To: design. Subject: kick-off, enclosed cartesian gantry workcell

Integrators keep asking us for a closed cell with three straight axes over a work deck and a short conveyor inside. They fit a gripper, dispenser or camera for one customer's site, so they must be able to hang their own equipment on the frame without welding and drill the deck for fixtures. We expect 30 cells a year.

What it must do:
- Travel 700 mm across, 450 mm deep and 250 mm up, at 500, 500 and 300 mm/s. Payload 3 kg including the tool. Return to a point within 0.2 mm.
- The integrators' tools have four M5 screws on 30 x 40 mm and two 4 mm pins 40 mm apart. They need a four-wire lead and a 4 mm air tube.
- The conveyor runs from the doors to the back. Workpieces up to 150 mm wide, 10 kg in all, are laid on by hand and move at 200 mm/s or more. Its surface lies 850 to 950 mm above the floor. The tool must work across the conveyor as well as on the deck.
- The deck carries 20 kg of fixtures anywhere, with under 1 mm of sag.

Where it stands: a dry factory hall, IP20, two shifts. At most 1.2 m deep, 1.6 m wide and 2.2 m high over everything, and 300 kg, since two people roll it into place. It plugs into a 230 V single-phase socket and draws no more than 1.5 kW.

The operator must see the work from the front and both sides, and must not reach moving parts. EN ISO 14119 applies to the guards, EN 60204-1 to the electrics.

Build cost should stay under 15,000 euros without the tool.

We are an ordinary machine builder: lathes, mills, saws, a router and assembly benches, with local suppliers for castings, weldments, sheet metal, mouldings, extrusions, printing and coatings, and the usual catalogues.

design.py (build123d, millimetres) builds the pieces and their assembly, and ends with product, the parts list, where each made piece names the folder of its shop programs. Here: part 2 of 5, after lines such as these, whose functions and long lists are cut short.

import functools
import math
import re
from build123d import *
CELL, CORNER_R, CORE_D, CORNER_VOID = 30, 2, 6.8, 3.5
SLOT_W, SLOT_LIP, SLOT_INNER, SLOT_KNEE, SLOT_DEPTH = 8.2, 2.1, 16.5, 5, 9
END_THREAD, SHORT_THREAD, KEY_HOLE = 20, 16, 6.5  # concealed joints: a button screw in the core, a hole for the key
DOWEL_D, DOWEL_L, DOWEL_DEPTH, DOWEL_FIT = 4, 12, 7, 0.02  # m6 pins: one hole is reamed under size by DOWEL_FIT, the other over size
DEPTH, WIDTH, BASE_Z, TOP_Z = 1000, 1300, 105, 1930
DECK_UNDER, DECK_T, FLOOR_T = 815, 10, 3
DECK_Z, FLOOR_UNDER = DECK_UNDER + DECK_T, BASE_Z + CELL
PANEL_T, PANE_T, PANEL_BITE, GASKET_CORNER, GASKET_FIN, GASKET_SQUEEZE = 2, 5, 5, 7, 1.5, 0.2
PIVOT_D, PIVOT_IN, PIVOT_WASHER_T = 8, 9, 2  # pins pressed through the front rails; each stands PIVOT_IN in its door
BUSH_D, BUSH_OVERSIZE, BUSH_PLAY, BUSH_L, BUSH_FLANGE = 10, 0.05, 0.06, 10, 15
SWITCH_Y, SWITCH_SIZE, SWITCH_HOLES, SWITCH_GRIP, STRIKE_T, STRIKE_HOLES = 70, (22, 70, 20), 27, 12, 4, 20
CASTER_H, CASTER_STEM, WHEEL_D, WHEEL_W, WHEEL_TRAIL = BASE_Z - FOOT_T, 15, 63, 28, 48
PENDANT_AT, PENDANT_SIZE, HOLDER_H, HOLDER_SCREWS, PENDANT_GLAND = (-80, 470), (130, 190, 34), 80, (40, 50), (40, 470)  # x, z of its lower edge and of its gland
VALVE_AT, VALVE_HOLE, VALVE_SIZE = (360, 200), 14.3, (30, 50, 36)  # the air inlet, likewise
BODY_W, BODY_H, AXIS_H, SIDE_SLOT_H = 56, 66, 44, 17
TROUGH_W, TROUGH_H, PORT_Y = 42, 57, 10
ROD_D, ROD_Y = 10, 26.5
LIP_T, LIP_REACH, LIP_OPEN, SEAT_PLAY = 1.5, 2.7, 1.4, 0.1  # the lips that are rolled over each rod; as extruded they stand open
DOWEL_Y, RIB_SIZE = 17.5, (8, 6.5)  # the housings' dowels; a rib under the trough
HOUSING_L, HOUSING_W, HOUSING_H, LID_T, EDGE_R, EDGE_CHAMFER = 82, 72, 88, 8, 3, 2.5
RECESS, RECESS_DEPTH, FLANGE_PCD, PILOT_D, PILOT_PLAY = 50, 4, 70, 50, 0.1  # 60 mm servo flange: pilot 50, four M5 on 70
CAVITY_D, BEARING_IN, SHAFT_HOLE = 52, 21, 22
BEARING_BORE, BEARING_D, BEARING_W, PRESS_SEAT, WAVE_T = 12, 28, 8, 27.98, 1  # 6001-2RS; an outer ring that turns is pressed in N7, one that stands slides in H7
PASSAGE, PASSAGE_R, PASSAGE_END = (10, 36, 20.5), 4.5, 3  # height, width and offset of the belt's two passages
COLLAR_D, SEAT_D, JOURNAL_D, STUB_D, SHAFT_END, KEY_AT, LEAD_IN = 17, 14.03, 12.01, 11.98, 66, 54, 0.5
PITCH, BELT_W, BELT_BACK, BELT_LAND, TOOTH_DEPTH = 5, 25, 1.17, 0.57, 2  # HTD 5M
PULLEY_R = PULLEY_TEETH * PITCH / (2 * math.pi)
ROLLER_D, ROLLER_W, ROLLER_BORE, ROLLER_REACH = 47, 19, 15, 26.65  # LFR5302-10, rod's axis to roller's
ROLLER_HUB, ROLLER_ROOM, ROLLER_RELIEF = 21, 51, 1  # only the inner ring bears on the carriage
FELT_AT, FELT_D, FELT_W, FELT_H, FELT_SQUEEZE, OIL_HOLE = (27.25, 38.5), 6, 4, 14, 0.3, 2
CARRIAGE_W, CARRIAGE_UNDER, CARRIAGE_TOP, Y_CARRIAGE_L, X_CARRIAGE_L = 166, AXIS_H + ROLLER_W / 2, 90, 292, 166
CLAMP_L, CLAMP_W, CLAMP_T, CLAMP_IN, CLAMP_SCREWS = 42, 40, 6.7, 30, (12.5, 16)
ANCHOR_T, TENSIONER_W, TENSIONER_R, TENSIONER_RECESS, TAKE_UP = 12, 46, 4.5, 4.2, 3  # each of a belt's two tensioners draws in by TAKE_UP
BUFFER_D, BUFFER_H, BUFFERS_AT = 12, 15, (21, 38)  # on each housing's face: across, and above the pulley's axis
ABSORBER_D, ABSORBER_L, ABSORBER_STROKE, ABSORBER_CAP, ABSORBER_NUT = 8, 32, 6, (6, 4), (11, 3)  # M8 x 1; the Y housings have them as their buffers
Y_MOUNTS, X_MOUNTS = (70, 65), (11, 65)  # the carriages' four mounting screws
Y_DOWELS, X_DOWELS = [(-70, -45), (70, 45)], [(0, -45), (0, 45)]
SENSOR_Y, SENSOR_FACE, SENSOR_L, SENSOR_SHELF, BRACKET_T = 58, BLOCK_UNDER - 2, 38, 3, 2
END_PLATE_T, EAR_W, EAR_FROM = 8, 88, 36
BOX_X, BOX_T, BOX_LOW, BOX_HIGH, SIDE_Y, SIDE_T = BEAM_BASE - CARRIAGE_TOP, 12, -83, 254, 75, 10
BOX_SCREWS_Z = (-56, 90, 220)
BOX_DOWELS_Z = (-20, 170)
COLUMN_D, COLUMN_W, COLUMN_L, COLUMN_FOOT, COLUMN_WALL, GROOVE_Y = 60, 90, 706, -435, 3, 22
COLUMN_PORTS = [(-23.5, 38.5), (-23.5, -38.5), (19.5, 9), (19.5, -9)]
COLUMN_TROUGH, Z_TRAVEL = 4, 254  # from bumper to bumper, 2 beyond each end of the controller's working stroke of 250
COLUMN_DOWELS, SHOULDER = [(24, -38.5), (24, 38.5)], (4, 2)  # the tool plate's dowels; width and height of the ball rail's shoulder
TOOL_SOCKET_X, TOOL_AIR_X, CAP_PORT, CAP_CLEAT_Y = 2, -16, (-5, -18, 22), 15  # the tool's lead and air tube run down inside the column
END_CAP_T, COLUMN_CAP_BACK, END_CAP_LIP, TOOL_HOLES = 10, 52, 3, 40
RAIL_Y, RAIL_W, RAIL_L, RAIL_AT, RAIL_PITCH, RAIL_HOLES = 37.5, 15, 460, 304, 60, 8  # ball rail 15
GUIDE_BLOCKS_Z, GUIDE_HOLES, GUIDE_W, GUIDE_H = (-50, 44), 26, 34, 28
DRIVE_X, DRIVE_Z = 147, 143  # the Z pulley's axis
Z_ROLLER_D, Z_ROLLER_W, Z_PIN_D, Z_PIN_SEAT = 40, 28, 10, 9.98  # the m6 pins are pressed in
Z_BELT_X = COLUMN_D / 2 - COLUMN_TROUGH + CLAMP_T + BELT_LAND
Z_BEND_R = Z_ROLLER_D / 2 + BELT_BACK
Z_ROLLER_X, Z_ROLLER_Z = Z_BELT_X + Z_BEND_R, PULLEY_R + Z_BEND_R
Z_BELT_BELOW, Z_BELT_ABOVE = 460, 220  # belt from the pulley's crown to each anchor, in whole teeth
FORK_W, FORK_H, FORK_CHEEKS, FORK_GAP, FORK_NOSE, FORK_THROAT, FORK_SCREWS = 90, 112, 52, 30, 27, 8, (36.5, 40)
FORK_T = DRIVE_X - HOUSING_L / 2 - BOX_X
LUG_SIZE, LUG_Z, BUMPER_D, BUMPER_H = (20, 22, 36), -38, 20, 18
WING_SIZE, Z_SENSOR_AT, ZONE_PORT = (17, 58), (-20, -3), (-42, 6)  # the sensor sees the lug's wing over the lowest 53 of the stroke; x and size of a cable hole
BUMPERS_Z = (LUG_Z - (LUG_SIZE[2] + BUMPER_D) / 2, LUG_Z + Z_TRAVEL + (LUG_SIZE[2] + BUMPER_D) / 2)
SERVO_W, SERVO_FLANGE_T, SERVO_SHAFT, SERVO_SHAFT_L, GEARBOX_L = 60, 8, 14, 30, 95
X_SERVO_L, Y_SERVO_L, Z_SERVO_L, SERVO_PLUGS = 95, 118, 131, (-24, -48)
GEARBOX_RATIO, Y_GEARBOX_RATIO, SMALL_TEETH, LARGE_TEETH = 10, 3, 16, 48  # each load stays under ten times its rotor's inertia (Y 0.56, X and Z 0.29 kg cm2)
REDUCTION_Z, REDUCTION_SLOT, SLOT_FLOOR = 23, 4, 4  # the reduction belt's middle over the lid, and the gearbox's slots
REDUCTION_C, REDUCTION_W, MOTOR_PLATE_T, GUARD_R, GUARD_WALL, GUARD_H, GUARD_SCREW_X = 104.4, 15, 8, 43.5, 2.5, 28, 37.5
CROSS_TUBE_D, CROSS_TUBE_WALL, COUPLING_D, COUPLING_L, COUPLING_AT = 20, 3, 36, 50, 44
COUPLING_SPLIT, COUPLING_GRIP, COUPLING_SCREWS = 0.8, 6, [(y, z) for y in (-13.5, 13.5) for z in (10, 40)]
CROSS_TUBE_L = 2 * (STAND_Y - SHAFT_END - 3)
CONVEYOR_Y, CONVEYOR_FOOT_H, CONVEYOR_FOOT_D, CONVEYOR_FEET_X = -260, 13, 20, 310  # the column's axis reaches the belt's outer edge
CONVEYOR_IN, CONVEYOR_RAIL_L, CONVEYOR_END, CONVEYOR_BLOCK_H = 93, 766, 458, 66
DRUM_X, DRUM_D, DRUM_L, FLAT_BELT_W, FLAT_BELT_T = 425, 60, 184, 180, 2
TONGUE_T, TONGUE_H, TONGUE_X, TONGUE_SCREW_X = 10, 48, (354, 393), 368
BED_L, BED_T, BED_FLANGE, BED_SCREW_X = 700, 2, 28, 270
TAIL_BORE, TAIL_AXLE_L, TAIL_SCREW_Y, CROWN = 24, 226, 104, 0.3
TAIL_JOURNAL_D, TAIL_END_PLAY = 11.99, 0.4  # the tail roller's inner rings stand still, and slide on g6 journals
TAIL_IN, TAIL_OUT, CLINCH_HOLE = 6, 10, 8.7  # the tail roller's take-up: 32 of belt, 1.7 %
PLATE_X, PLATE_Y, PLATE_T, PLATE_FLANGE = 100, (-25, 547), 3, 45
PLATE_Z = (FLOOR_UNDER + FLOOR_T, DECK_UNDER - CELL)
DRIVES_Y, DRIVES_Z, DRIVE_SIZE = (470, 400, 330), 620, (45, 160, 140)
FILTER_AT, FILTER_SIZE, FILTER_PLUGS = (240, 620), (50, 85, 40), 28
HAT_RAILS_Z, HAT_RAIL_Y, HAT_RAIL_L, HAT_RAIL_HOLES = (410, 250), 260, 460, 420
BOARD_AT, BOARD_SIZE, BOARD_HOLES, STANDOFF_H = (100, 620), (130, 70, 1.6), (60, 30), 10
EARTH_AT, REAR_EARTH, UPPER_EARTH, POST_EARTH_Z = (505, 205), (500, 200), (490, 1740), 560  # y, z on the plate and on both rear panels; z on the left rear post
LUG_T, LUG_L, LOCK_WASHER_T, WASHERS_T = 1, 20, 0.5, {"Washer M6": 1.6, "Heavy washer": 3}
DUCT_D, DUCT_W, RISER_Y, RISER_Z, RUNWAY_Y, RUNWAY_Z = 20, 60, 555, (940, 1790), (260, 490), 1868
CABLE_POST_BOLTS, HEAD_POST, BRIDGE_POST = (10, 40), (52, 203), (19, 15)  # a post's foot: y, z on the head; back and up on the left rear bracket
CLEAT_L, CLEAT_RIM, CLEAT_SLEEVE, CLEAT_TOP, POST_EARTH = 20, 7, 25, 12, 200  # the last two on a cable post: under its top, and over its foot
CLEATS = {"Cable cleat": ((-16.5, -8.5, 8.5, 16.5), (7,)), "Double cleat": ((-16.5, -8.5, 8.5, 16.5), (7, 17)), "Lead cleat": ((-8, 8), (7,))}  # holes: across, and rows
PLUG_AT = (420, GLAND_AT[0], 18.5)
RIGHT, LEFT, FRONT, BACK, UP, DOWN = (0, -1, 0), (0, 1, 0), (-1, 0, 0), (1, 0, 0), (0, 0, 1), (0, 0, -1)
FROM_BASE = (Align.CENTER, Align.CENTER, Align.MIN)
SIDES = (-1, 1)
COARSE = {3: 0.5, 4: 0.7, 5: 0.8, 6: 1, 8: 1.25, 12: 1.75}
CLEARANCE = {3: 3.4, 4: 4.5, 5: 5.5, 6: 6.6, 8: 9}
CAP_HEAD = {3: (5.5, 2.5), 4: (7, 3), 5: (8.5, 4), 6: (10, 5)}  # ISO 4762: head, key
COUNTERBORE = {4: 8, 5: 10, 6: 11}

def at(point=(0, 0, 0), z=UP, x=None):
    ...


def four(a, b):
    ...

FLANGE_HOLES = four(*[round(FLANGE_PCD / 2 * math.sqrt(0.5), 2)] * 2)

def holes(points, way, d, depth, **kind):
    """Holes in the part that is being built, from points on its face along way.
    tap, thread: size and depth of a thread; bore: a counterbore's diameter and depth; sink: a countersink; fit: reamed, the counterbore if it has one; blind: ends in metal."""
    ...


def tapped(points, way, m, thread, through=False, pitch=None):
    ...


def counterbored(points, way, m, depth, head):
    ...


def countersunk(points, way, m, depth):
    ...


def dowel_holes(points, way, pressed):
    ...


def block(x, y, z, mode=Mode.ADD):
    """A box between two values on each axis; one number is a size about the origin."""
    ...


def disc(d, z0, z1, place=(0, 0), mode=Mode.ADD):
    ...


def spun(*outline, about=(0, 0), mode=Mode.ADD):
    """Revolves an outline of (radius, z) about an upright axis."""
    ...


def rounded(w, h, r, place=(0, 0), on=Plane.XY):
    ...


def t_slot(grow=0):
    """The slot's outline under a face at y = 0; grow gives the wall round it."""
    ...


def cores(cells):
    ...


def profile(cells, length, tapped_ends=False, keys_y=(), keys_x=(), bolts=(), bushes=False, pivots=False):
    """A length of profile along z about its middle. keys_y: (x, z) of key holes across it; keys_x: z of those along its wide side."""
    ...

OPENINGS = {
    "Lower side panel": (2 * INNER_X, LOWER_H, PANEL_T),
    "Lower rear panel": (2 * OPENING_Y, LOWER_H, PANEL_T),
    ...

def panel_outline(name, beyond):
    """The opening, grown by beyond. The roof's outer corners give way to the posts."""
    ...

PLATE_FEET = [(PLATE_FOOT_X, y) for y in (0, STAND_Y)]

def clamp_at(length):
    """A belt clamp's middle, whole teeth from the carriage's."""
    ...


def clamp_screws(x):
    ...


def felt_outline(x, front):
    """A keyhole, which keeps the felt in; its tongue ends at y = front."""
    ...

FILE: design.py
def make_beam_end_plate():
    """It shuts the rods in; its ears keep the carriage on the beam."""
    with BuildPart() as plate:
        with BuildSketch() as outline:
            half = [(BODY_W / 2, 0), (BODY_W / 2, EAR_FROM - 8), (EAR_W / 2, EAR_FROM + 8), (EAR_W / 2, BODY_H)]
            Polygon(*half, *[(-x, y) for x, y in half[::-1]], align=None)
            fillet(outline.vertices().group_by(Axis.Y)[1], 8)
            fillet(outline.vertices().filter_by(lambda v: abs(v.X) > EAR_W / 2 - 1), 3)
        extrude(amount=END_PLATE_T)
        countersunk([(s * PORT_Y, AXIS_H, END_PLATE_T) for s in SIDES], DOWN, 6, END_PLATE_T)
    return plate.part


# ================================================================ Head and column
# The head's front and rear plates lie flat: x is across the head, y up, z = 0 the face inside the box.

BOX_SCREWS = [(s * SIDE_Y, z) for s in SIDES for z in BOX_SCREWS_Z]
GUIDE_SCREWS = [(RAIL_Y + a, z + b) for z in GUIDE_BLOCKS_Z for a, b in four(GUIDE_HOLES / 2, GUIDE_HOLES / 2)]
GUIDE_DOWELS = [(RAIL_Y + (GUIDE_W + DOWEL_D) / 2, z, 0) for z in GUIDE_BLOCKS_Z]  # each guide block is pushed against one


def box_plate(rear):
    with BuildPart() as plate:
        extrude(rounded(X_CARRIAGE_L, BOX_HIGH - BOX_LOW, 1, (0, (BOX_HIGH + BOX_LOW) / 2)), amount=BOX_T)
        if rear:
            extrude(rounded(FORK_CHEEKS + 2, 2 * Z_ROLLER_Z + Z_ROLLER_D + 6, 6.5, (0, DRIVE_Z)), amount=BOX_T, mode=Mode.SUBTRACT)
            counterbored([(*p, BOX_T) for p in GUIDE_SCREWS], DOWN, 4, BOX_T, 4.5)
            tapped([(x, DRIVE_Z + y, BOX_T) for x, y in four(*FORK_SCREWS)], DOWN, 6, BOX_T, True)
            tapped([(HEAD_POST[0], HEAD_POST[1] + z, BOX_T) for z in CABLE_POST_BOLTS], DOWN, 8, BOX_T, True)
            dowel_holes(GUIDE_DOWELS, UP, True)
        else:
            holes([(0, 0, BOX_T)], DOWN, 13, BOX_T)  # for the zone sensor
        dowel_holes([(s * SIDE_Y, z, 0) for s in SIDES for z in BOX_DOWELS_Z], UP, False)
        dowel_holes([(*p, BOX_T) for p in X_DOWELS], DOWN, False)
        counterbored([(*p, BOX_T) for p in BOX_SCREWS], DOWN, 5, BOX_T, 5.5)
        tapped([(*p, BOX_T) for p in four(*X_MOUNTS)], DOWN, 6, BOX_T, True)
    return plate.part


def make_head_front_plate():
    return box_plate(False)


def make_head_rear_plate():
    return box_plate(True)


def side_plate(stops):
    half = BOX_X - BOX_T
    with BuildPart() as plate:
        block(2 * half, (BOX_LOW, BOX_HIGH), SIDE_T)
        for s in SIDES:
            tapped([(s * half, z, 0) for z in BOX_SCREWS_Z], (-s, 0, 0), 5, 11)
            dowel_holes([(s * half, z, 0) for z in BOX_DOWELS_Z], (-s, 0, 0), True)
        if stops:
            counterbored([(0, z, -SIDE_T / 2) for z in BUMPERS_Z], UP, 6, SIDE_T, 6)
            tapped([(*Z_SENSOR_AT, SIDE_T / 2)], DOWN, 12, SIDE_T, True, pitch=1)
            holes([(ZONE_PORT[0], 0, SIDE_T / 2)], DOWN, ZONE_PORT[1], SIDE_T)
    return plate.part


def make_head_side_plate():
    return side_plate(False)


def make_head_stop_plate():
    return side_plate(True)


def make_roller_fork():
    """x across the head, y up, z = 0 on the rear plate; the drive housing stands on +z."""
    with BuildPart() as fork:
        extrude(rounded(FORK_W, FORK_H, 2), amount=FORK_T)
        block(FORK_CHEEKS, FORK_H - 8, (-FORK_NOSE, 0))
        block(FORK_GAP, FORK_H, (-FORK_NOSE, FORK_THROAT), Mode.SUBTRACT)
        for s in SIDES:
            extrude(rounded(FORK_GAP, PASSAGE[0], PASSAGE_R, (0, s * PASSAGE[2])), amount=FORK_T, mode=Mode.SUBTRACT)
        tapped([(s * PORT_Y, 0, FORK_T) for s in SIDES], DOWN, 6, 18.5)
        dowel_holes([(s * DOWEL_Y, 0, FORK_T) for s in SIDES], DOWN, True)
        counterbored([(*p, FORK_T) for p in four(*FORK_SCREWS)], DOWN, 6, FORK_T, FORK_T - 19)
        holes([(FORK_CHEEKS / 2, s * Z_ROLLER_Z, Z_ROLLER_X - BOX_X) for s in SIDES], FRONT, Z_PIN_SEAT, FORK_CHEEKS, fit=True)
    return fork.part


@functools.cache
def column_section():
    front, side = COLUMN_D / 2, COLUMN_W / 2
    slots = [*[Location((-front, s * GROOVE_Y), 90) for s in SIDES], *[Location((0, s * side), 90 - 90 * s) for s in SIDES]]
    with BuildSketch() as room:
        Rectangle(COLUMN_D - 2 * COLUMN_WALL, COLUMN_W - 2 * COLUMN_WALL)
        with Locations(*slots):
            Polygon(*t_slot(2.5), align=None, mode=Mode.SUBTRACT)
        with Locations(*COLUMN_PORTS):
            Circle(6.2, mode=Mode.SUBTRACT)
        with Locations(*COLUMN_DOWELS):
            Circle(DOWEL_D / 2 + COLUMN_WALL, mode=Mode.SUBTRACT)
        with Locations((front, 0)):
            Rectangle(2 * (COLUMN_TROUGH + 2 * COLUMN_WALL), TROUGH_W + 2 * COLUMN_WALL, mode=Mode.SUBTRACT)
        with Locations(*[(front, s * (RAIL_Y + 2)) for s in SIDES]):  # thick enough for the rail's threads
            Rectangle(16, 16, mode=Mode.SUBTRACT)
    with BuildSketch() as section:
        RectangleRounded(COLUMN_D, COLUMN_W, CORNER_R)
        with Locations((front, side)):  # a pad, in which the rail's seat and shoulder are milled
            Rectangle(2 * SHOULDER[1], RAIL_W + SHOULDER[0], align=(Align.CENTER, Align.MAX))
        add(room.faces().sort_by(SortBy.AREA)[-1], mode=Mode.SUBTRACT)
        with Locations(*slots):
            Polygon(*t_slot(), align=None, mode=Mode.SUBTRACT)
        with Locations((front, 0)):
            Rectangle(2 * COLUMN_TROUGH, TROUGH_W, mode=Mode.SUBTRACT)
        with Locations(*COLUMN_PORTS):
            Circle(2.5, mode=Mode.SUBTRACT)
    return section.sketch


RAIL_SCREWS = [(k - (RAIL_HOLES - 1) / 2) * RAIL_PITCH for k in range(RAIL_HOLES)]
ANCHOR_X = Z_BELT_X + BELT_BACK + ANCHOR_T / 2
Z_BELT_LOOP = math.pi * (PULLEY_R + Z_BEND_R) / 2 + DRIVE_X - Z_ROLLER_X  # from the pulley's crown to the column
ANCHORS_Z = (DRIVE_Z - Z_ROLLER_Z - Z_BELT_BELOW + Z_BELT_LOOP, DRIVE_Z + Z_ROLLER_Z + Z_BELT_ABOVE - Z_BELT_LOOP)


def make_column():
    with BuildPart() as column:
        extrude(column_section(), amount=COLUMN_L)
        block((COLUMN_D / 2, COLUMN_D), (RAIL_Y - RAIL_W / 2, COLUMN_W), (0, COLUMN_L), Mode.SUBTRACT)
        dowel_holes([(*p, 0) for p in COLUMN_DOWELS], UP, True)
        for z, way in ((0, UP), (COLUMN_L, DOWN)):
            holes([(*p, z) for p in COLUMN_PORTS], way, 5, END_THREAD + 4, tap=6, thread=END_THREAD, pitch=COARSE[6])
        tapped([(COLUMN_D / 2, RAIL_Y, RAIL_AT + z) for z in RAIL_SCREWS], FRONT, 4, 11, True)
        tapped([(COLUMN_D / 2 - COLUMN_TROUGH, y, z) for z, y in clamp_screws(ANCHORS_Z[0] - COLUMN_FOOT)], FRONT, 4, 12, True)
    return column.part


def end_cap(tool):
    """z = 0 lies on the column's end."""
    front, back = -COLUMN_D / 2 - END_CAP_LIP, COLUMN_D / 2 if tool else COLUMN_CAP_BACK
    with BuildPart() as plate:
        extrude(rounded(back - front, COLUMN_W + 2 * END_CAP_LIP, 3, ((back + front) / 2, 0)), amount=END_CAP_T)
        counterbored([(*p, END_CAP_T) for p in COLUMN_PORTS + [(ANCHOR_X, 0)] * (not tool)], DOWN, 6, END_CAP_T, 6)
        if tool:  # tool face: four M5 and two dowel holes
            tapped([(*p, END_CAP_T) for p in four(TOOL_HOLES / 2 - 5, TOOL_HOLES / 2)], DOWN, 5, END_CAP_T, True)
            holes([(0, s * TOOL_HOLES / 2, END_CAP_T) for s in SIDES], DOWN, 4, END_CAP_T, fit=True)
            tapped([(TOOL_SOCKET_X, 0, END_CAP_T)], DOWN, 10, END_CAP_T, True, pitch=0.75)
            tapped([(TOOL_AIR_X, 0, END_CAP_T)], DOWN, 5, END_CAP_T, True)
            dowel_holes([(*p, 0) for p in COLUMN_DOWELS], UP, False)
        else:
            disc(CAP_PORT[2], 0, END_CAP_T, CAP_PORT[:2], Mode.SUBTRACT)
            tapped([(CAP_PORT[0], CAP_CLEAT_Y, END_CAP_T)], DOWN, 6, END_CAP_T, True)
    return plate.part


def make_tool_plate():
    return end_cap(True)


def make_column_cap():
    return end_cap(False)


LUG_SCREWS = (-9, 9)


def make_stop_lug():
    """x runs up the column. Its wing passes in front of the bumpers."""
    low, high, half = -LUG_SIZE[2] / 2, LUG_SIZE[2] / 2, LUG_SIZE[0] / 2
    near, far = Z_SENSOR_AT[0] + WING_SIZE[0] / 2, Z_SENSOR_AT[0] - WING_SIZE[0] / 2
    with BuildPart() as lug:
        with BuildSketch() as outline:
            Polygon((low, far), (low + WING_SIZE[1], far), (low + WING_SIZE[1], near), (high, near), (high, half), (low, half), align=None)
            fillet(outline.vertices().sort_by_distance((high, near, 0))[0], 4.5)
        extrude(amount=LUG_SIZE[1])
        counterbored([(x, 0, LUG_SIZE[1]) for x in LUG_SCREWS], DOWN, 6, LUG_SIZE[1], LUG_SIZE[1] - 12)
    return lug.part


# ================================================================ Y drive

GUARD_SCREWS = [(s * GUARD_SCREW_X, -REDUCTION_C / 2) for s in SIDES]


def reduction_outline(r):
    with BuildSketch() as outline:
        with Locations((0, -REDUCTION_C / 2)):
            SlotCenterToCenter(REDUCTION_C, 2 * r, rotation=90)
    return outline.sketch


def make_motor_plate():
    """The gearbox slides in its slots to tension the reduction belt."""
    with BuildPart() as plate:
        extrude(reduction_outline(GUARD_R), amount=MOTOR_PLATE_T)
        disc(SHAFT_HOLE, 0, MOTOR_PLATE_T, mode=Mode.SUBTRACT)
        for w, floor, points in ((PILOT_D + PILOT_PLAY, 0, [(0, 0)]), (COUNTERBORE[5], SLOT_FLOOR, FLANGE_HOLES), (CLEARANCE[5], 0, FLANGE_HOLES)):
            with BuildSketch(Plane.XY.offset(floor)):
                with Locations(*[(x, y - REDUCTION_C) for x, y in points]):
                    SlotCenterToCenter(REDUCTION_SLOT, w, rotation=90)
            extrude(amount=MOTOR_PLATE_T, mode=Mode.SUBTRACT)
        counterbored([(*p, MOTOR_PLATE_T) for p in FLANGE_HOLES], DOWN, 5, MOTOR_PLATE_T, MOTOR_PLATE_T - SLOT_FLOOR)
        tapped([(*p, MOTOR_PLATE_T) for p in GUARD_SCREWS], DOWN, 4, MOTOR_PLATE_T, True)
    return plate.part


def make_belt_guard():
    with BuildPart() as guard:
        extrude(reduction_outline(GUARD_R), amount=GUARD_H)
        fillet(guard.edges().group_by(Axis.Z)[-1], 2)
        extrude(reduction_outline(GUARD_R - GUARD_WALL), amount=GUARD_H - GUARD_WALL, mode=Mode.SUBTRACT)
        for p in GUARD_SCREWS:
            disc(11, 0, GUARD_H - GUARD_WALL, p)
        counterbored([(*p, GUARD_H) for p in GUARD_SCREWS], DOWN, 4, GUARD_H, 5)
    return guard.part


def make_cross_shaft():
    with BuildPart() as tube:
        disc(CROSS_TUBE_D, -CROSS_TUBE_L / 2, CROSS_TUBE_L / 2)
        disc(CROSS_TUBE_D - 2 * CROSS_TUBE_WALL, -CROSS_TUBE_L, CROSS_TUBE_L, mode=Mode.SUBTRACT)
    return tube.part


# ================================================================ Conveyor

def make_conveyor_rail():
    return profile(2, CONVEYOR_RAIL_L, keys_y=four(CELL / 2, TONGUE_SCREW_X) + [(CELL / 2, s * BED_SCREW_X) for s in SIDES])


def conveyor_block(head):
    """x from the roller's axis outward, z = 0 on the rail's inner face. A tongue lies along the rail."""
    start, end = CONVEYOR_RAIL_L / 2 - DRUM_X, CONVEYOR_END - DRUM_X
    with BuildPart() as part:
        block((start, 0 if head else end), CONVEYOR_BLOCK_H, (0, CELL))
        block(tuple(x - DRUM_X for x in TONGUE_X), TONGUE_H, (-TONGUE_T, 0))
        if head:
            disc(CONVEYOR_BLOCK_H, 0, CELL)
            extrude(rounded(17, 10.1, 4.2), amount=CELL, mode=Mode.SUBTRACT)  # holds the drum motor's flats
        else:
            disc(DRUM_D + 4, -TONGUE_T, 0, (-TAIL_IN, 0), Mode.SUBTRACT)
            with BuildSketch():
                with Locations(((TAIL_OUT - TAIL_IN) / 2, 0)):
                    SlotCenterToCenter(TAIL_OUT + TAIL_IN, BEARING_BORE + 0.2)
            extrude(amount=22, mode=Mode.SUBTRACT)
            counterbored([(end, 0, TAIL_SCREW_Y - CONVEYOR_IN)], FRONT, 5, end - 8, 8)
        tapped([(TONGUE_SCREW_X - DRUM_X, c, -TONGUE_T) for c in cores(2)], UP, 8, TONGUE_T, True)
    return part.part


def make_head_block():
    return conveyor_block(True)


def make_tail_block():
    return conveyor_block(False)


def make_slider_bed():
    top = DRUM_D / 2
    with BuildPart() as bed:
        extrude(rounded(2 * CONVEYOR_IN, 2 * top, 2 * BED_T, on=Plane.YZ), amount=BED_L / 2, both=True)
        extrude(rounded(2 * (CONVEYOR_IN - BED_T), 2 * (top - BED_T), BED_T, on=Plane.YZ), amount=BED_L, both=True, mode=Mode.SUBTRACT)
        block(BED_L, WIDTH, (top - BED_FLANGE, top), Mode.INTERSECT)
        for side, d in ((-1, CLEARANCE[8]), (1, CLINCH_HOLE)):
            holes([(s * BED_SCREW_X, side * CONVEYOR_IN, CELL / 2) for s in SIDES], (0, -side, 0), d, BED_T)
    return bed.part


CROWN_OUTLINE = [(DRUM_D / 2 - CROWN, -DRUM_L / 2), (DRUM_D / 2, -DRUM_L / 4), (DRUM_D / 2, DRUM_L / 4), (DRUM_D / 2 - CROWN, DRUM_L / 2)]
TAIL_SEAT = DRUM_L / 2 - BEARING_W - 1
TAIL_BORE_OUTLINE = [(PRESS_SEAT / 2 + LEAD_IN, DRUM_L / 2), (PRESS_SEAT / 2, DRUM_L / 2 - LEAD_IN), (PRESS_SEAT / 2, TAIL_SEAT), (TAIL_BORE / 2, TAIL_SEAT)]


def make_tail_roller():
    with BuildPart() as roller:
        spun(*CROWN_OUTLINE, *TAIL_BORE_OUTLINE, *[(r, -z) for r, z in TAIL_BORE_OUTLINE[::-1]])
    return roller.part


TAIL_SHOULDER = TAIL_SEAT - TAIL_END_PLAY / 2
TAIL_AXLE_OUTLINE = [(7.5, TAIL_SHOULDER), (TAIL_JOURNAL_D / 2, TAIL_SHOULDER), (TAIL_JOURNAL_D / 2, TAIL_AXLE_L / 2 - 0.6), (TAIL_JOURNAL_D / 2 - 0.6, TAIL_AXLE_L / 2)]


def make_tail_axle():
    with BuildPart() as axle:
        spun((0, -TAIL_AXLE_L / 2), *[(r, -z) for r, z in TAIL_AXLE_OUTLINE[::-1]], *TAIL_AXLE_OUTLINE, (0, TAIL_AXLE_L / 2))
        tapped([(TAIL_JOURNAL_D / 2, 0, s * TAIL_SCREW_Y) for s in SIDES], FRONT, 5, TAIL_JOURNAL_D, True)
    return axle.part


def make_conveyor_foot():
    with BuildPart() as foot:
        disc(CONVEYOR_FOOT_D, 0, CONVEYOR_FOOT_H)
        disc(CLEARANCE[6], 0, CONVEYOR_FOOT_H, mode=Mode.SUBTRACT)
    return foot.part


# ================================================================ Electrics

def lug_holes(y, z, height):
    return [(y, z + s * (height / 2 + 7)) for s in SIDES]


DRIVE_SCREWS = [p for y in DRIVES_Y for p in lug_holes(y, DRIVES_Z, DRIVE_SIZE[1])]
FILTER_SCREWS = lug_holes(*FILTER_AT, FILTER_SIZE[1])
HAT_RAIL_SCREWS = [(HAT_RAIL_Y + s * HAT_RAIL_HOLES / 2, z) for z in HAT_RAILS_Z for s in SIDES]
BOARD_POSTS = [(BOARD_AT[0] + a, BOARD_AT[1] + b) for a, b in four(*BOARD_HOLES)]


def make_electrical_plate():
    """In the cabinet's y and z; its face is x = 0 and its flanges point back."""
    height, middle = PLATE_Z[1] - PLATE_Z[0], (0, sum(PLATE_Z) / 2)
    with BuildPart() as plate:
        for inset, mode in ((0, Mode.ADD), (PLATE_T, Mode.SUBTRACT)):
            extrude(rounded(4 * PLATE_FLANGE - 2 * inset, height - 2 * inset, 2 * PLATE_T - inset, (2 * PLATE_FLANGE, middle[1]), Plane.XZ), amount=WIDTH, both=True, mode=mode)
        block((0, PLATE_FLANGE), PLATE_Y, PLATE_Z, Mode.INTERSECT)
        holes([(x - PLATE_X, y, PLATE_Z[0]) for x, y in PLATE_FEET], UP, 8, height)
        tapped([(0, *p) for p in DRIVE_SCREWS + FILTER_SCREWS + HAT_RAIL_SCREWS + [EARTH_AT]], BACK, 4, PLATE_T, True)
        tapped([(0, *p) for p in BOARD_POSTS], BACK, 3, PLATE_T, True)
    return plate.part


def make_interface_board():
    with BuildPart() as board:
        block(BOARD_SIZE[0], BOARD_SIZE[1], (0, BOARD_SIZE[2]))
        for p in four(*BOARD_HOLES):
            disc(3.2, 0, BOARD_SIZE[2], p, Mode.SUBTRACT)
    return board.part


# ================================================================ Bought parts

def socket(key, z0, z1):
    with BuildSketch(Plane.XY.offset(z0)) as hexagon:
        RegularPolygon(key / 2, 6, major_radius=False)
    extrude(hexagon.sketch, amount=z1 - z0, mode=Mode.SUBTRACT)


def shank(d, length):
    return [(0, -length), (0.4 * d, -length), (d / 2, 0.1 * d - length)]


def make_cap_screw(d, length):
    head, key = CAP_HEAD[d]
    with BuildPart() as screw:
        spun(*shank(d, length), (d / 2, 0), (head / 2, 0), (head / 2, 0.9 * d), (head / 2 - 0.1 * d, d), (0, d))
        socket(key, 0.45 * d, d)
    return screw.part


def make_button_screw(d, length):
    head, high, key = {4: (7.6, 2.2, 2.5), 6: (10.5, 3.3, 4), 8: (14, 4.4, 5)}[d]
    with BuildPart() as screw:
        spun(*shank(d, length), (d / 2, 0), (head / 2, 0), (head / 2, 0.15 * high), (0.45 * head, 0.4 * high), (0.22 * head, high), (0, high))
        socket(key, 0.4 * high, high)
    return screw.part


def make_countersunk_screw(d, length):
    with BuildPart() as screw:
        spun(*shank(d, length), (d / 2, -0.62 * d), (1.12 * d, 0), (0, 0))
        socket({6: 4, 8: 5}[d], -0.44 * d, 0)
    return screw.part


def make_set_screw(d, length):
    with BuildPart() as screw:
        spun(*shank(d, length), (d / 2, 0), (0, 0))
        socket(d / 2, -d, 0)
    return screw.part


def make_nut(d, flats, high):
    with BuildPart() as nut:
        with BuildSketch():
            RegularPolygon(flats / 2, 6, major_radius=False)
            Circle(d / 2, mode=Mode.SUBTRACT)
        extrude(amount=high)
    return nut.part


def make_ring(bore, outside, high):
    with BuildPart() as ring:
        disc(outside, 0, high)
        disc(bore, 0, high, mode=Mode.SUBTRACT)
    return ring.part


BALL_ROW = (16.5, 2)


def make_bearing_inner_ring():
    with BuildPart() as ring:
        add(make_ring(BEARING_BORE, 17.1, BEARING_W))
        with Locations((0, 0, (BEARING_W - BALL_ROW[1] - 0.1) / 2)):
            add(make_ring(BALL_ROW[0] - 0.1, BEARING_D, BALL_ROW[1] + 0.1), mode=Mode.SUBTRACT)
    return ring.part


def make_bearing_outer_ring():
    with BuildPart() as ring:
        add(make_ring(17.7, BEARING_D, BEARING_W))
        with Locations((0, 0, (BEARING_W - BALL_ROW[1]) / 2)):
            add(make_ring(BALL_ROW[0], BEARING_D, BALL_ROW[1]))
    return ring.part


def make_rod(d, length):
    with BuildPart() as rod:
        disc(d, -length / 2, length / 2)
        chamfer(rod.edges().filter_by(GeomType.CIRCLE), 0.5)
    return rod.part


def make_dowel(d, length):
    with BuildPart() as pin:
        disc(d, 0, length)
        chamfer(pin.edges().filter_by(GeomType.CIRCLE), 0.1 * d)
    return pin.part


def make_key(w, length):
    with BuildPart() as key:
        with BuildSketch():
            SlotOverall(length, w)
        extrude(amount=w)
    return key.part


def make_slot_nut():
    """z = 0 is the profile's face; the slot runs along x."""
    with BuildPart() as nut:
        with BuildSketch(Plane.YZ):
            half = [(3.9, -0.5), (3.9, -SLOT_LIP), (7.9, -SLOT_LIP), (7.9, -4.6), (6.2, -6.3)]
            Polygon(*[(-x, y) for x, y in half], *half[::-1], align=None)
        extrude(amount=7, both=True)
        disc(6, -7, 0, mode=Mode.SUBTRACT)
        disc(3, 0.1 - SLOT_DEPTH, -6, (5.25, 0))  # the sprung ball that keeps it where it is put
    return nut.part


def make_clinch_nut():
    with BuildPart() as nut:
        spun((3, -0.9), (CLINCH_HOLE / 2, -0.9), (CLINCH_HOLE / 2, 0), (5.5, 0), (5.5, 4), (3, 4))
    return nut.part


def make_pull_dowel(length):
    """ISO 8733: a puller screws into its upper end."""
    with BuildPart() as pin:
        add(make_dowel(PIVOT_D, length))
        disc(5, length - 8, length, mode=Mode.SUBTRACT)
    return pin.part

def make_gasket(name):
    """A U-strip round a panel's edge. A fin on its back bears on the slot's floor; this is cut away at the corners."""
    # Lips and fin are drawn free: the slot squeezes them by GASKET_SQUEEZE. It holds the panel and is no seal.
    w, h, t = OPENINGS[name]
    fin = SLOT_DEPTH + GASKET_SQUEEZE * (SLOT_DEPTH - PANEL_BITE)
    with BuildPart() as strip:
        extrude(panel_outline(name, GASKET_CORNER), amount=(SLOT_W + GASKET_SQUEEZE * (SLOT_W - t)) / 2, both=True)
        block(w - 3 * CELL, h + 2 * fin, GASKET_FIN)
        block(w + 2 * fin, h - 3 * CELL, GASKET_FIN)
        extrude(panel_outline(name, PANEL_BITE), amount=t / 2, both=True, mode=Mode.SUBTRACT)
        extrude(panel_outline(name, 0), amount=SLOT_W, both=True, mode=Mode.SUBTRACT)
    return strip.part


def make_pivot_bush():
    bore, outside = (PIVOT_D + BUSH_PLAY) / 2, (BUSH_D + BUSH_OVERSIZE) / 2
    with BuildPart() as bush:
        spun((bore, 1), (BUSH_FLANGE / 2, 1), (BUSH_FLANGE / 2, 0), (outside, 0), (outside, 1 - BUSH_L), (bore, 1 - BUSH_L))
    return bush.part


def make_door_switch():
    with BuildPart() as switch:
        block((-SWITCH_SIZE[0] / 2 - 4, SWITCH_SIZE[0] / 2 - 4), SWITCH_SIZE[1], (0, SWITCH_SIZE[2]))
        counterbored([(0, s * SWITCH_HOLES, SWITCH_SIZE[2]) for s in SIDES], DOWN, 4, SWITCH_SIZE[2], SWITCH_SIZE[2] - SWITCH_GRIP)
    return switch.part


def make_door_actuator():
    with BuildPart() as strike:
        extrude(rounded(SWITCH_SIZE[1] - 6, 17, 2), amount=STRIKE_T)
        countersunk([(s * STRIKE_HOLES, 0, STRIKE_T) for s in SIDES], DOWN, 6, STRIKE_T)
    return strike.part


def make_caster_body():
    """Levelling caster: the wheel trails on +x, the handwheel shows in a window on -x."""
    with BuildPart() as body:
        spun((0, CASTER_H + CASTER_STEM), (6, CASTER_H + CASTER_STEM), (6, CASTER_H), (37, CASTER_H), (37, CASTER_H - 8), (34, CASTER_H - 8), (34, CASTER_H - 11),
             (43, CASTER_H - 13), (48, 48), (53, 40), (53, 14), (50, 10), (0, 10))
        block((0, WHEEL_TRAIL), WHEEL_W + 24, (10, CASTER_H - 18))
        with BuildSketch(Plane.XZ):
            with Locations((WHEEL_TRAIL, WHEEL_D / 2 + 1)):
                Circle(WHEEL_D / 2 - 9)
        extrude(amount=WHEEL_W / 2 + 12, both=True)
        with BuildSketch(Plane.XZ):
            with Locations((WHEEL_TRAIL, WHEEL_D / 2 + 1)):
                Circle(WHEEL_D / 2 + 2)
        extrude(amount=WHEEL_W / 2, both=True, mode=Mode.SUBTRACT)
        disc(60, 10, 66, (-17, 0), Mode.SUBTRACT)
        block((-60, -17), 60, (34, 66), Mode.SUBTRACT)
    return body.part


def make_caster_wheel():
    with BuildPart() as wheel:
        with Locations(at((WHEEL_TRAIL, 0, WHEEL_D / 2 + 1), LEFT)):
            Cylinder(WHEEL_D / 2, WHEEL_W)
        fillet(wheel.edges().filter_by(GeomType.CIRCLE), 4)
    return wheel.part


def make_caster_foot():
    with BuildPart() as foot:
        spun((0, 0), (29, 0), (30, 2), (30, 34), (20, 36), (20, 66), (0, 66), about=(-17, 0))
        with BuildSketch(Plane.XY.offset(46)):
            with Locations((-17, 0)):
                Circle(29.5)
                with PolarLocations(31, 12):
                    Circle(4.5, mode=Mode.SUBTRACT)
        extrude(amount=10)
    return foot.part


def make_track_roller():
    half = [(ROLLER_D / 2, ROLLER_W / 2), (ROLLER_HUB / 2 + 0.05, ROLLER_W / 2), (ROLLER_HUB / 2 + 0.05, 6.05), (14.05, 6.05)]
    with BuildPart() as roller:
        spun(*half, *[(r, -z) for r, z in half[::-1]])
        Torus(ROLLER_REACH, ROD_D / 2 + 0.05, mode=Mode.SUBTRACT)
    return roller.part


def make_track_roller_hub():
    half = [(ROLLER_BORE / 2, ROLLER_W / 2), (ROLLER_HUB / 2, ROLLER_W / 2), (ROLLER_HUB / 2, 6), (14, 6)]
    with BuildPart() as hub:
        spun(*half, *[(r, -z) for r, z in half[::-1]])
    return hub.part


def make_felt_wiper():
    """In the module's frame. Its tongue is drawn free: the rod squeezes it."""
    with BuildPart() as felt:
        extrude(felt_outline(0, ROD_Y + LIP_REACH + 0.5), amount=-FELT_H)
        with Locations(at((0, ROD_Y, AXIS_H), BACK)):
            Cylinder(ROD_D / 2 - FELT_SQUEEZE, FELT_D, mode=Mode.SUBTRACT)
    return felt.part


ABSORBER_FRONT = -ABSORBER_CAP[1] - ABSORBER_STROKE


def make_shock_absorber():
    """z = 0 is the face of its cap."""
    with BuildPart() as body:
        disc(ABSORBER_D, ABSORBER_FRONT - ABSORBER_L, ABSORBER_FRONT)
        disc(3.05, ABSORBER_FRONT - 2 * ABSORBER_STROKE - 1, ABSORBER_FRONT, mode=Mode.SUBTRACT)
    return body.part


def make_shock_absorber_rod():
    with BuildPart() as rod:
        disc(ABSORBER_CAP[0], -ABSORBER_CAP[1], 0)
        disc(3, ABSORBER_FRONT - ABSORBER_STROKE, 0)
    return rod.part


def make_buffer():
    with BuildPart() as buffer:
        spun((0, -7), (2.5, -7), (2.5, 0), (BUFFER_D / 2, 0), (BUFFER_D / 2 - 1, BUFFER_H), (0, BUFFER_H))
    return buffer.part


def make_z_bumper():
    with BuildPart() as bumper:
        disc(BUMPER_D, 0, BUMPER_H)
        disc(6, 0, 13, mode=Mode.SUBTRACT)
    return bumper.part


def make_pulley(teeth, width, bore, key, flanged=True, hub=0, screw_z=None):
    """Its keyway is on +x: all through, or in its hub if it has one. A set screw stands opposite."""
    r = teeth * PITCH / (2 * math.pi) - BELT_LAND
    with BuildPart() as pulley:
        with BuildSketch():
            Circle(r)
            with PolarLocations(r, teeth, 180 / teeth * bool(hub)):
                Polygon((0.3, 2.1), (-TOOTH_DEPTH - 0.2, 1), (-TOOTH_DEPTH - 0.2, -1), (0.3, -2.1), align=None, mode=Mode.SUBTRACT)
        extrude(amount=width / 2, both=True)
        for s in SIDES if flanged else ():
            disc(2 * r + 5.5, s * width / 2, s * (width / 2 - 1.5))
        if hub:
            disc(2 * r + 5.5, -width / 2 - hub, -width / 2)
        if screw_z is not None:
            holes([(0, 0, screw_z)], FRONT, 4, 2 * r)
        disc(bore, -2 * width, width, mode=Mode.SUBTRACT)
        block((0, bore / 2 + key / 2 - 0.2), key, (-2 * width, 0.5 - width / 2 if hub else width), Mode.SUBTRACT)
    return pulley.part


def belt_point(runs, s, h):
    """s along the pitch line and h toward the back. runs: (length, curvature) from the origin along +x, the back on the left."""
    x = y = heading = 0
    for length, bend in runs:
        step = min(max(s, 0), length)
        turn = heading + bend * step
        x += (math.sin(turn) - math.sin(heading)) / bend if bend else step * math.cos(heading)
        y += (math.cos(heading) - math.cos(turn)) / bend if bend else step * math.sin(heading)
        heading, s = turn, s - length
    return x - h * math.sin(heading), y + h * math.cos(heading)


def toothed_belt(runs, first_tooth, width, endless=False):
    total, back, s = sum(length for length, _ in runs), [], 0
    for length, bend in runs:
        a, b, c = (belt_point(runs, s + f * length, BELT_BACK) for f in (0, 0.5, 1))
        back.append(Edge.make_three_point_arc(a, b, c) if bend else Edge.make_line(a, c))
        s += length
    tooth = [(-1.8, 0), (-0.9, TOOTH_DEPTH), (0.9, TOOTH_DEPTH), (1.8, 0)]
    places = [first_tooth + k * PITCH for k in range(round(total / PITCH) if endless else int((total - first_tooth - 2) / PITCH) + 1)]
    inside = [belt_point(runs, (s + u) % total, -BELT_LAND - depth) for s in places for u, depth in tooth]
    if endless:
        face = Face(Wire(back), [Wire.make_polygon(inside)])
    else:
        ends = [belt_point(runs, s, h) for s in (0, total) for h in (BELT_BACK, -BELT_LAND)]
        face = Face(Wire([*back, *Wire.make_polygon([ends[0], ends[1], *inside, ends[3], ends[2]], close=False).edges()]))
    with BuildPart() as belt:
        extrude(face.moved(Pos(0, 0, -width / 2)), amount=width, dir=UP)
    return belt.part


BELT_TAIL = 4 * PITCH + 2.5  # belt beyond the middle of a clamp


def module_belt(body_l, carriage_l, pose):
    """From one tensioner round both pulleys to the other."""
    half, clamp, wrap = (body_l + HOUSING_L) / 2, clamp_at(carriage_l) - BELT_TAIL, (math.pi * PULLEY_R, -1 / PULLEY_R)
    return toothed_belt([(half - pose - clamp, 0), wrap, (2 * half, 0), wrap, (half + pose + clamp, 0)], 2.5, BELT_W, True)


def make_z_belt():
    """From the upper anchor down, under a roller, round the pulley, over the other roller, to the lower anchor."""
    tail, bend, out = BELT_TAIL - 2, (math.pi * Z_BEND_R / 2, 1 / Z_BEND_R), (DRIVE_X - Z_ROLLER_X, 0)
    runs = [(Z_BELT_ABOVE - Z_BELT_LOOP + tail, 0), bend, out, (math.pi * PULLEY_R, -1 / PULLEY_R), out, bend, (Z_BELT_BELOW - Z_BELT_LOOP + tail, 0)]
    return toothed_belt(runs, tail - 3 * PITCH, BELT_W)


LARGE_R, SMALL_R = (n * PITCH / (2 * math.pi) for n in (LARGE_TEETH, SMALL_TEETH))


def make_reduction_belt():
    """From the large pulley's crown round the small one."""
    lean = math.asin((LARGE_R - SMALL_R) / REDUCTION_C)
    large, run = ((math.pi / 2 + lean) * LARGE_R, -1 / LARGE_R), (REDUCTION_C * math.cos(lean), 0)
    return toothed_belt([large, run, ((math.pi - 2 * lean) * SMALL_R, -1 / SMALL_R), run, large], 0, REDUCTION_W, True)


def make_belt_clamp_plate(hole):
    """Its lands, on which the belt lies, are z = 0."""
    with BuildPart() as plate:
        block(CLAMP_L, CLAMP_W, (-CLAMP_T, 0))
        with BuildSketch(Plane.XZ):
            with GridLocations(PITCH, 0, 9, 1):
                Polygon((-1.9, 0), (-1, -TOOTH_DEPTH - 0.1), (1, -TOOTH_DEPTH - 0.1), (1.9, 0), align=None)
        extrude(amount=BELT_W / 2 + 0.5, both=True, mode=Mode.SUBTRACT)
        for p in clamp_screws(0):
            disc(hole, -CLAMP_T, 0, p, Mode.SUBTRACT)
    return plate.part


def make_servo(length):
    """Its flange is z = 0, its shaft points to +z, its plugs to +x."""
    with BuildPart() as servo:
        extrude(rounded(SERVO_W, SERVO_W, 4), amount=-SERVO_FLANGE_T)
        with BuildSketch() as octagon:
            Rectangle(SERVO_W, SERVO_W)
            chamfer(octagon.vertices(), 17.5)
        extrude(amount=-length)
        chamfer(servo.edges().group_by(Axis.Z)[0], 1.5)
        disc(PILOT_D, 0, 3)
        for z in SERVO_PLUGS:
            block((0, SERVO_W / 2 + 10), 18, (z - 9, z + 9))
        disc(SERVO_SHAFT + 0.1, -12, 3, mode=Mode.SUBTRACT)
        disc(30.6, -60.05, -11.95, mode=Mode.SUBTRACT)
        holes([(*p, 0) for p in FLANGE_HOLES], DOWN, CLEARANCE[5], SERVO_FLANGE_T)
    return servo.part


def make_servo_rotor():
    with BuildPart() as rotor:
        spun((0, -60), (15, -60), (15, -12), (SERVO_SHAFT / 2, -12), (SERVO_SHAFT / 2, SERVO_SHAFT_L - 1), (SERVO_SHAFT / 2 - 1, SERVO_SHAFT_L), (0, SERVO_SHAFT_L))
        block((0, SERVO_SHAFT / 2 + 2), 5, (4, 13))
    return rotor.part


def make_gearbox_case(hole):
    """Its output flange is z = 0 and the motor's z = GEARBOX_L."""
    with BuildPart() as case:
        extrude(rounded(SERVO_W + 2, SERVO_W + 2, 5), amount=SERVO_FLANGE_T)
        disc(SERVO_W - 4, 0, GEARBOX_L)
        extrude(rounded(SERVO_W + 2, SERVO_W + 2, 5, on=Plane.XY.offset(GEARBOX_L)), amount=-14)
        spun((0, -3), (PILOT_D / 2 - 0.05, -3), (PILOT_D / 2 - 0.05, 0), (0, 0))
        spun((0, -3), (12.55, -3), (12.55, 35.95), (21, 35.95), (21, 50.05), (15.05, 50.05), (15.05, 53.95), (18, 53.95), (18, 62.05), (15.05, 62.05), (15.05, GEARBOX_L - 4),
             (PILOT_D / 2 + 0.02, GEARBOX_L - 4), (PILOT_D / 2 + 0.02, GEARBOX_L), (0, GEARBOX_L), mode=Mode.SUBTRACT)
        holes([(*p, 0) for p in FLANGE_HOLES], UP, hole, SERVO_FLANGE_T)
        holes([(*p, GEARBOX_L) for p in FLANGE_HOLES], DOWN, 5, 14)
    return case.part


def make_gearbox_output(hollow):
    planets = [(12.5, -2), (12.5, 36), (20.5, 36), (20.5, 50), (6, 50), (6, 38), (0, 38)]
    with BuildPart() as carrier:
        if hollow:
            spun((BEARING_BORE / 2, -2), *planets, (0, 33), (BEARING_BORE / 2, 33))
            block((0, 7.8), 4, (-2, 33), Mode.SUBTRACT)
        else:
            spun((0, -SERVO_SHAFT_L), (SERVO_SHAFT / 2 - 1, -SERVO_SHAFT_L), (SERVO_SHAFT / 2, 1 - SERVO_SHAFT_L), (SERVO_SHAFT / 2, -2), *planets)
            block((0, SERVO_SHAFT / 2 + 2), 5, (-13, -4))
    return carrier.part


def make_gearbox_input():
    with BuildPart() as sun:
        spun((0, 39), (5.5, 39), (5.5, 54), (17.5, 54), (17.5, 62), (15, 62), (15, GEARBOX_L - 5), (SERVO_SHAFT / 2, GEARBOX_L - 5), (SERVO_SHAFT / 2, 63), (0, 63))
        block((0, SERVO_SHAFT / 2 + 2.3), 5, (63, GEARBOX_L), Mode.SUBTRACT)
    return sun.part


def coupling_half(side):
    """Of a split coupling: the 12 bore at z = 0, the tube's at the far end. The keyed half lies on +x."""
    with BuildPart() as half:
        spun((STUB_D / 2, 0), (COUPLING_D / 2, 0), (COUPLING_D / 2, COUPLING_L), (CROSS_TUBE_D / 2, COUPLING_L), (CROSS_TUBE_D / 2, COUPLING_L / 2), (STUB_D / 2, COUPLING_L / 2))
        block((side * COUPLING_SPLIT / 2, side * COUPLING_D), 2 * COUPLING_D, (0, COUPLING_L), Mode.INTERSECT)
        if side > 0:
            block((0, 7.8), 4, (0, COUPLING_L / 2), Mode.SUBTRACT)
            holes([(0, *p) for p in COUPLING_SCREWS], BACK, 4, COUPLING_D)
        else:
            holes([(-COUPLING_D / 2, *p) for p in COUPLING_SCREWS], BACK, CLEARANCE[4], COUPLING_D, bore=(7.5, COUPLING_D / 2 - COUPLING_GRIP))
    return half.part


def make_coupling():
    return coupling_half(1)


def make_coupling_cap():
    return coupling_half(-1)


def make_ball_rail():
    """Size 15, along x, its underside on z = 0."""
    with BuildPart() as rail:
        block(RAIL_L, RAIL_W, (0, 15))
        for s in SIDES:
            block(RAIL_L, (s * 5.5, s * 8), (7, 11), Mode.SUBTRACT)
        holes([(x, 0, 15) for x in RAIL_SCREWS], DOWN, CLEARANCE[4], 15, bore=(7.5, 5.3))
    return rail.part


def make_guide_block():
    with BuildPart() as runner:
        block(39.4, GUIDE_W, (4.3, GUIDE_H))
        block(61.4, 33, (4.8, GUIDE_H - 0.5))
        block(62, 15.1, (0, 15.05), Mode.SUBTRACT)
        for s in SIDES:
            block(61.4, (s * 5.55, s * 8), (7.05, 10.95))
        holes([(*p, GUIDE_H) for p in four(GUIDE_HOLES / 2, GUIDE_HOLES / 2)], DOWN, 4, 6)
    return runner.part


def make_z_roller():
    with BuildPart() as roller:
        half = [(Z_ROLLER_D / 2, Z_ROLLER_W / 2), (7.05, Z_ROLLER_W / 2), (7.05, 6.05), (9.05, 6.05)]
        spun(*half, *[(r, -z) for r, z in half[::-1]])
    return roller.part


def make_z_roller_sleeve():
    with BuildPart() as sleeve:
        half = [(Z_PIN_D / 2, FORK_GAP / 2 - 0.1), (7, FORK_GAP / 2 - 0.1), (7, 6), (9, 6)]
        spun(*half, *[(r, -z) for r, z in half[::-1]])
    return sleeve.part


def make_drum_shell():
    with BuildPart() as shell:
        inside = [(7.05, DRUM_L / 2), (7.05, 80.05), (25, 80.05)]
        spun(*CROWN_OUTLINE, *inside, *[(r, -z) for r, z in inside[::-1]])
    return shell.part


def make_drum_stator():
    end = CONVEYOR_IN + CELL
    with BuildPart() as stator:
        half = [(0, end), (7, end), (7, 80), (24.5, 80)]
        spun(*half, *[(r, -z) for r, z in half[::-1]])
        for s, k in four(1, 1):
            block(20, (k * 5, k * 8), (s * (CONVEYOR_IN - 0.7), s * end), Mode.SUBTRACT)
    return stator.part


def make_conveyor_belt():
    with BuildPart() as belt:
        with BuildSketch(Plane.XZ):
            SlotCenterToCenter(2 * DRUM_X, DRUM_D + 2 * FLAT_BELT_T)
            SlotCenterToCenter(2 * DRUM_X, DRUM_D, mode=Mode.SUBTRACT)
        extrude(amount=FLAT_BELT_W / 2, both=True)
    return belt.part


def make_sensor():
    """M12 x 1, its sensing face on z = 0."""
    with BuildPart() as sensor:
        spun((0, 0), (5.5, 0), (6, -0.5), (6, 4 - SENSOR_L), (4, 4 - SENSOR_L), (4, -SENSOR_L), (0, -SENSOR_L))
    return sensor.part


def make_panel_head(d, high, knob=False):
    """A 22 mm panel device's front: its collar lies on z = 0."""
    with BuildPart() as head:
        spun((0, -14), (11, -14), (11, 0), (15, 0), (15, 6), (11, 8), (11, high - 10), (d / 2, high - 8), (d / 2, high - 3), (d / 2 - 4, high), (0, high))
        if knob:
            block(10, d, (high - 4, high + 12))
    return head.part


def make_contact_block():
    with BuildPart() as contacts:
        disc(30, 0, 14)
        block(32, 42, (14, 48))
        disc(22, 0, 13, mode=Mode.SUBTRACT)
    return contacts.part


def make_cable_gland():
    with BuildPart() as gland:
        add(make_nut(20, 24, 5))
        spun((5, -10), (10, -10), (10, 8), (12, 8), (12, 20), (8, 26), (5, 26))
    return gland.part


def make_grommet(d):
    with BuildPart() as grommet:
        spun((d / 2 - 2, 2), (d / 2 + 3, 2), (d / 2 + 3, 0), (d / 2, 0), (d / 2, -DECK_T), (d / 2 + 0.8, -DECK_T), (d / 2 - 0.5, -DECK_T - 2), (d / 2 - 2, -DECK_T - 2))
    return grommet.part


def make_cable_duct(start, end):
    """Its back is x = 0."""
    with BuildPart() as duct:
        block((-DUCT_D, 0), DUCT_W, (0, end - start))
        block((1.5 - DUCT_D, -1.5), DUCT_W - 3, (0, end - start), Mode.SUBTRACT)
    return duct.part


def make_mains_plug():
    """The cord leaves at z = 0."""
    with BuildPart() as plug:
        spun((0, 0), (7, 0), (9, 18), (PLUG_AT[2], 30), (PLUG_AT[2], 55), (0, 55))
        for s in SIDES:
            disc(4.8, 55, 74, (s * 9.5, 0))
    return plug.part


def make_flanged_unit(size, plugs):
    """A cased unit with a lug above and below; z = 0 lies on the plate."""
    w, h, deep = size
    with BuildPart() as unit:
        block(w, h, (0, deep))
        block(w, h + 28, (0, 2))
        for y in plugs:
            block(w / 2, (y - 9, y + 9), (deep, deep + 10))
        holes([(*p, 2) for p in lug_holes(0, 0, h)], DOWN, CLEARANCE[4], 2)
    return unit.part


def make_hat_rail():
    """EN 60715, 35 x 7.5."""
    with BuildPart() as rail:
        block(HAT_RAIL_L, 27, (0, 7.5))
        block(HAT_RAIL_L, 35, (6.5, 7.5))
        block(HAT_RAIL_L, 25, (1, 7.5), Mode.SUBTRACT)
        holes([(s * HAT_RAIL_HOLES / 2, 0, 1) for s in SIDES], DOWN, CLEARANCE[4], 1)
    return rail.part


def make_rail_unit(w, h, deep):
    """A unit that snaps on the top-hat rail, with a terminal step above and below."""
    with BuildPart() as unit:
        block(w, h, (4, deep - 18))
        block(w, h - 36, (4, deep))
        block(w, 35, (6.5, 7.5), Mode.SUBTRACT)
        block(w, 33.8, (0, 7.5), Mode.SUBTRACT)
    return unit.part


def make_standoff():
    with BuildPart() as post:
        add(make_nut(3, 5.5, STANDOFF_H))
        disc(3, -6, 3)
    return post.part


def cleat_holes(piece):
    across, rows = CLEATS[piece]
    return [(y, z) for z in rows for y in across]


def cleat_height(piece):
    return CLEATS[piece][1][-1] + CLEAT_RIM


def make_cable_cleat(piece):
    """z = 0 lies on its seat; its screw squeezes rubber inserts round the cables, which run along x. On -x each insert ends in a sleeve that keeps the bend wide."""
    with BuildPart() as cleat:
        block(CLEAT_L, 2 * (CLEATS[piece][0][-1] + CLEAT_RIM), (0, cleat_height(piece)))
        with BuildSketch(Plane.YZ.offset(-CLEAT_L / 2)):
            with Locations(*cleat_holes(piece)):
                Circle(3.9)
        extrude(amount=-CLEAT_SLEEVE)
        holes([(CLEAT_L / 2, *p) for p in cleat_holes(piece)], FRONT, 6.2, CLEAT_L + CLEAT_SLEEVE)
        holes([(0, 0, 0)], UP, CLEARANCE[6], cleat_height(piece))
    return cleat.part


def make_tool_socket():
    """M8, 4 pins, for rear mounting: its flange seats on z = 0, the plug comes from +z."""
    with BuildPart() as shell:
        spun((0, -10), (4, -10), (4, -7), (5, -7), (5, -2), (6.5, -2), (6.5, 0), (5, 0), (5, 8), (4, 8), (4, 1), (2.7, 1), (2.7, 7.5), (0, 7.5))
    return shell.part


def make_air_fitting():
    """Push-in, M5 for a 4 mm tube, which comes from +z."""
    with BuildPart() as fitting:
        add(make_nut(5, 10, 4))
        spun((1.25, -4), (2.5, -4), (2.5, 0), (4.9, 0), (4.9, 14.5), (4, 14.5), (4, 16.7), (2.1, 16.7), (2.1, 1.7), (1.25, 1.7))
    return fitting.part


def make_air_valve():
    """z = 0 lies on the panel, and the inlet passes through it; the outlet is on +y."""
    w, h, deep = VALVE_SIZE
    with BuildPart() as valve:
        block(w, h, (0, deep))
        spun((3.05, 0), (7, 0), (7, -16), (3.05, -16))
        with Locations(at((0, h / 2, deep / 2), LEFT)):
            Cylinder(5, 12, align=FROM_BASE)
    return valve.part


HOLDER_WALL, HOLDER_BACK, HOLDER_PLAY = 2.5, 5, 0.5


def make_teach_pendant():
    """y = 0 is its lower edge, z = 0 its back. Its lead leaves on -x, above the holder."""
    w, h, deep = PENDANT_SIZE
    with BuildPart() as pendant:
        extrude(rounded(w, h, 10, (0, h / 2)), amount=deep)
        block(w - 30, (h / 2 - 5, h - 45), (deep - 1, deep), Mode.SUBTRACT)  # the screen
        spun((0, deep), (9, deep), (9, deep + 6), (15, deep + 8), (15, deep + 14), (0, deep + 16), about=(w / 2 - 25, h - 22))  # the stop button
        for x in (-w / 2 + 20, 0):  # key switch and start button
            disc(18, deep, deep + 4, (x, h - 22))
    return pendant.part


def make_pendant_holder():
    """A pocket, open on +y; z = 0 lies on the panel."""
    w, deep = PENDANT_SIZE[0] + 2 * HOLDER_PLAY, HOLDER_BACK + PENDANT_SIZE[2] + HOLDER_PLAY
    with BuildPart() as holder:
        block(w + 2 * HOLDER_WALL, (-HOLDER_WALL, HOLDER_H), (0, deep + HOLDER_WALL))
        block(w, (0, HOLDER_H), (HOLDER_BACK, deep), Mode.SUBTRACT)
        block(w - 30, (HOLDER_H / 4, HOLDER_H), (deep, deep + HOLDER_WALL), Mode.SUBTRACT)
        counterbored([(s * HOLDER_SCREWS[0], HOLDER_SCREWS[1], HOLDER_BACK) for s in SIDES], DOWN, 4, HOLDER_BACK, HOLDER_BACK - HOLDER_WALL)
    return holder.part


def make_earth_lug(m):
    with BuildPart() as lug:
        disc(2 * m + 1, 0, LUG_T)
        block(5, (-14, 0), (0, LUG_T))
        block(5, (-LUG_L, -10), (0, 5))
        disc(m + 0.3, 0, LUG_T, mode=Mode.SUBTRACT)
    return lug.part


# ================================================================ Where each copy goes, and in which order

PLACES, BODIES, JOINS, NAMED, ROLLERS = {}, {"frame": []}, [], {}, []
WORLD = Location()
PROFILE_NUT = "Slot nut M6"


def copies(piece, places, body="frame"):
    names = []
    for place in places:
        PLACES.setdefault(piece, []).append(place)
        names.append(f"{piece}-{len(PLACES[piece])}")
    BODIES.setdefault(body, []).extend(names)
    return names


def copy(piece, place, body="frame", role=None):
    name = copies(piece, [place], body)[0]
    if role:
        NAMED[role] = name
    return name


def place_of(role):
    piece, _, number = NAMED[role].rpartition("-")
    return PLACES[piece][int(number) - 1]


def turned(frame, way):
    return [round(v, 6) + 0.0 for v in (frame * Pos(*way)).position - frame.position]


def put(names, way=None, travel=0, frame=WORLD):
    step = {"put": [names] if isinstance(names, str) else names}
    return [{**step, "from": turned(frame, way), "travel": travel} if way else step]


def laid(name, how="threaded"):
    return [{"put": [name], "in_place": how}]


def built(name, steps, way=None, travel=0, frame=WORLD):
    """A group that is built aside and then put in."""
    return [{"group": name, "steps": steps}, *put("@" + name, way, travel, frame)]


def swung_in(name, steps, aside):
    """A group that is lowered beside its place, and then pushed onto its dowels."""
    return [{"group": name, "steps": steps}, {"put": ["@" + name], "path": [list(aside), [0, 0, TOP_Z - DECK_Z]]}]


def screws(piece, points, out, frame=WORLD, body="frame", via=()):
    """Screws whose heads bear at the points and face out. via: their further way, where they can't come in straight."""
    names, travel = copies(piece, [frame * at(p, out) for p in points], body), int(re.search(r"x(\d+)", piece)[1]) + 12
    if via:
        return [{"put": names, "path": [turned(frame, move) for move in (Vector(*out) * travel, *via)]}]
    return put(names, out, travel, frame)
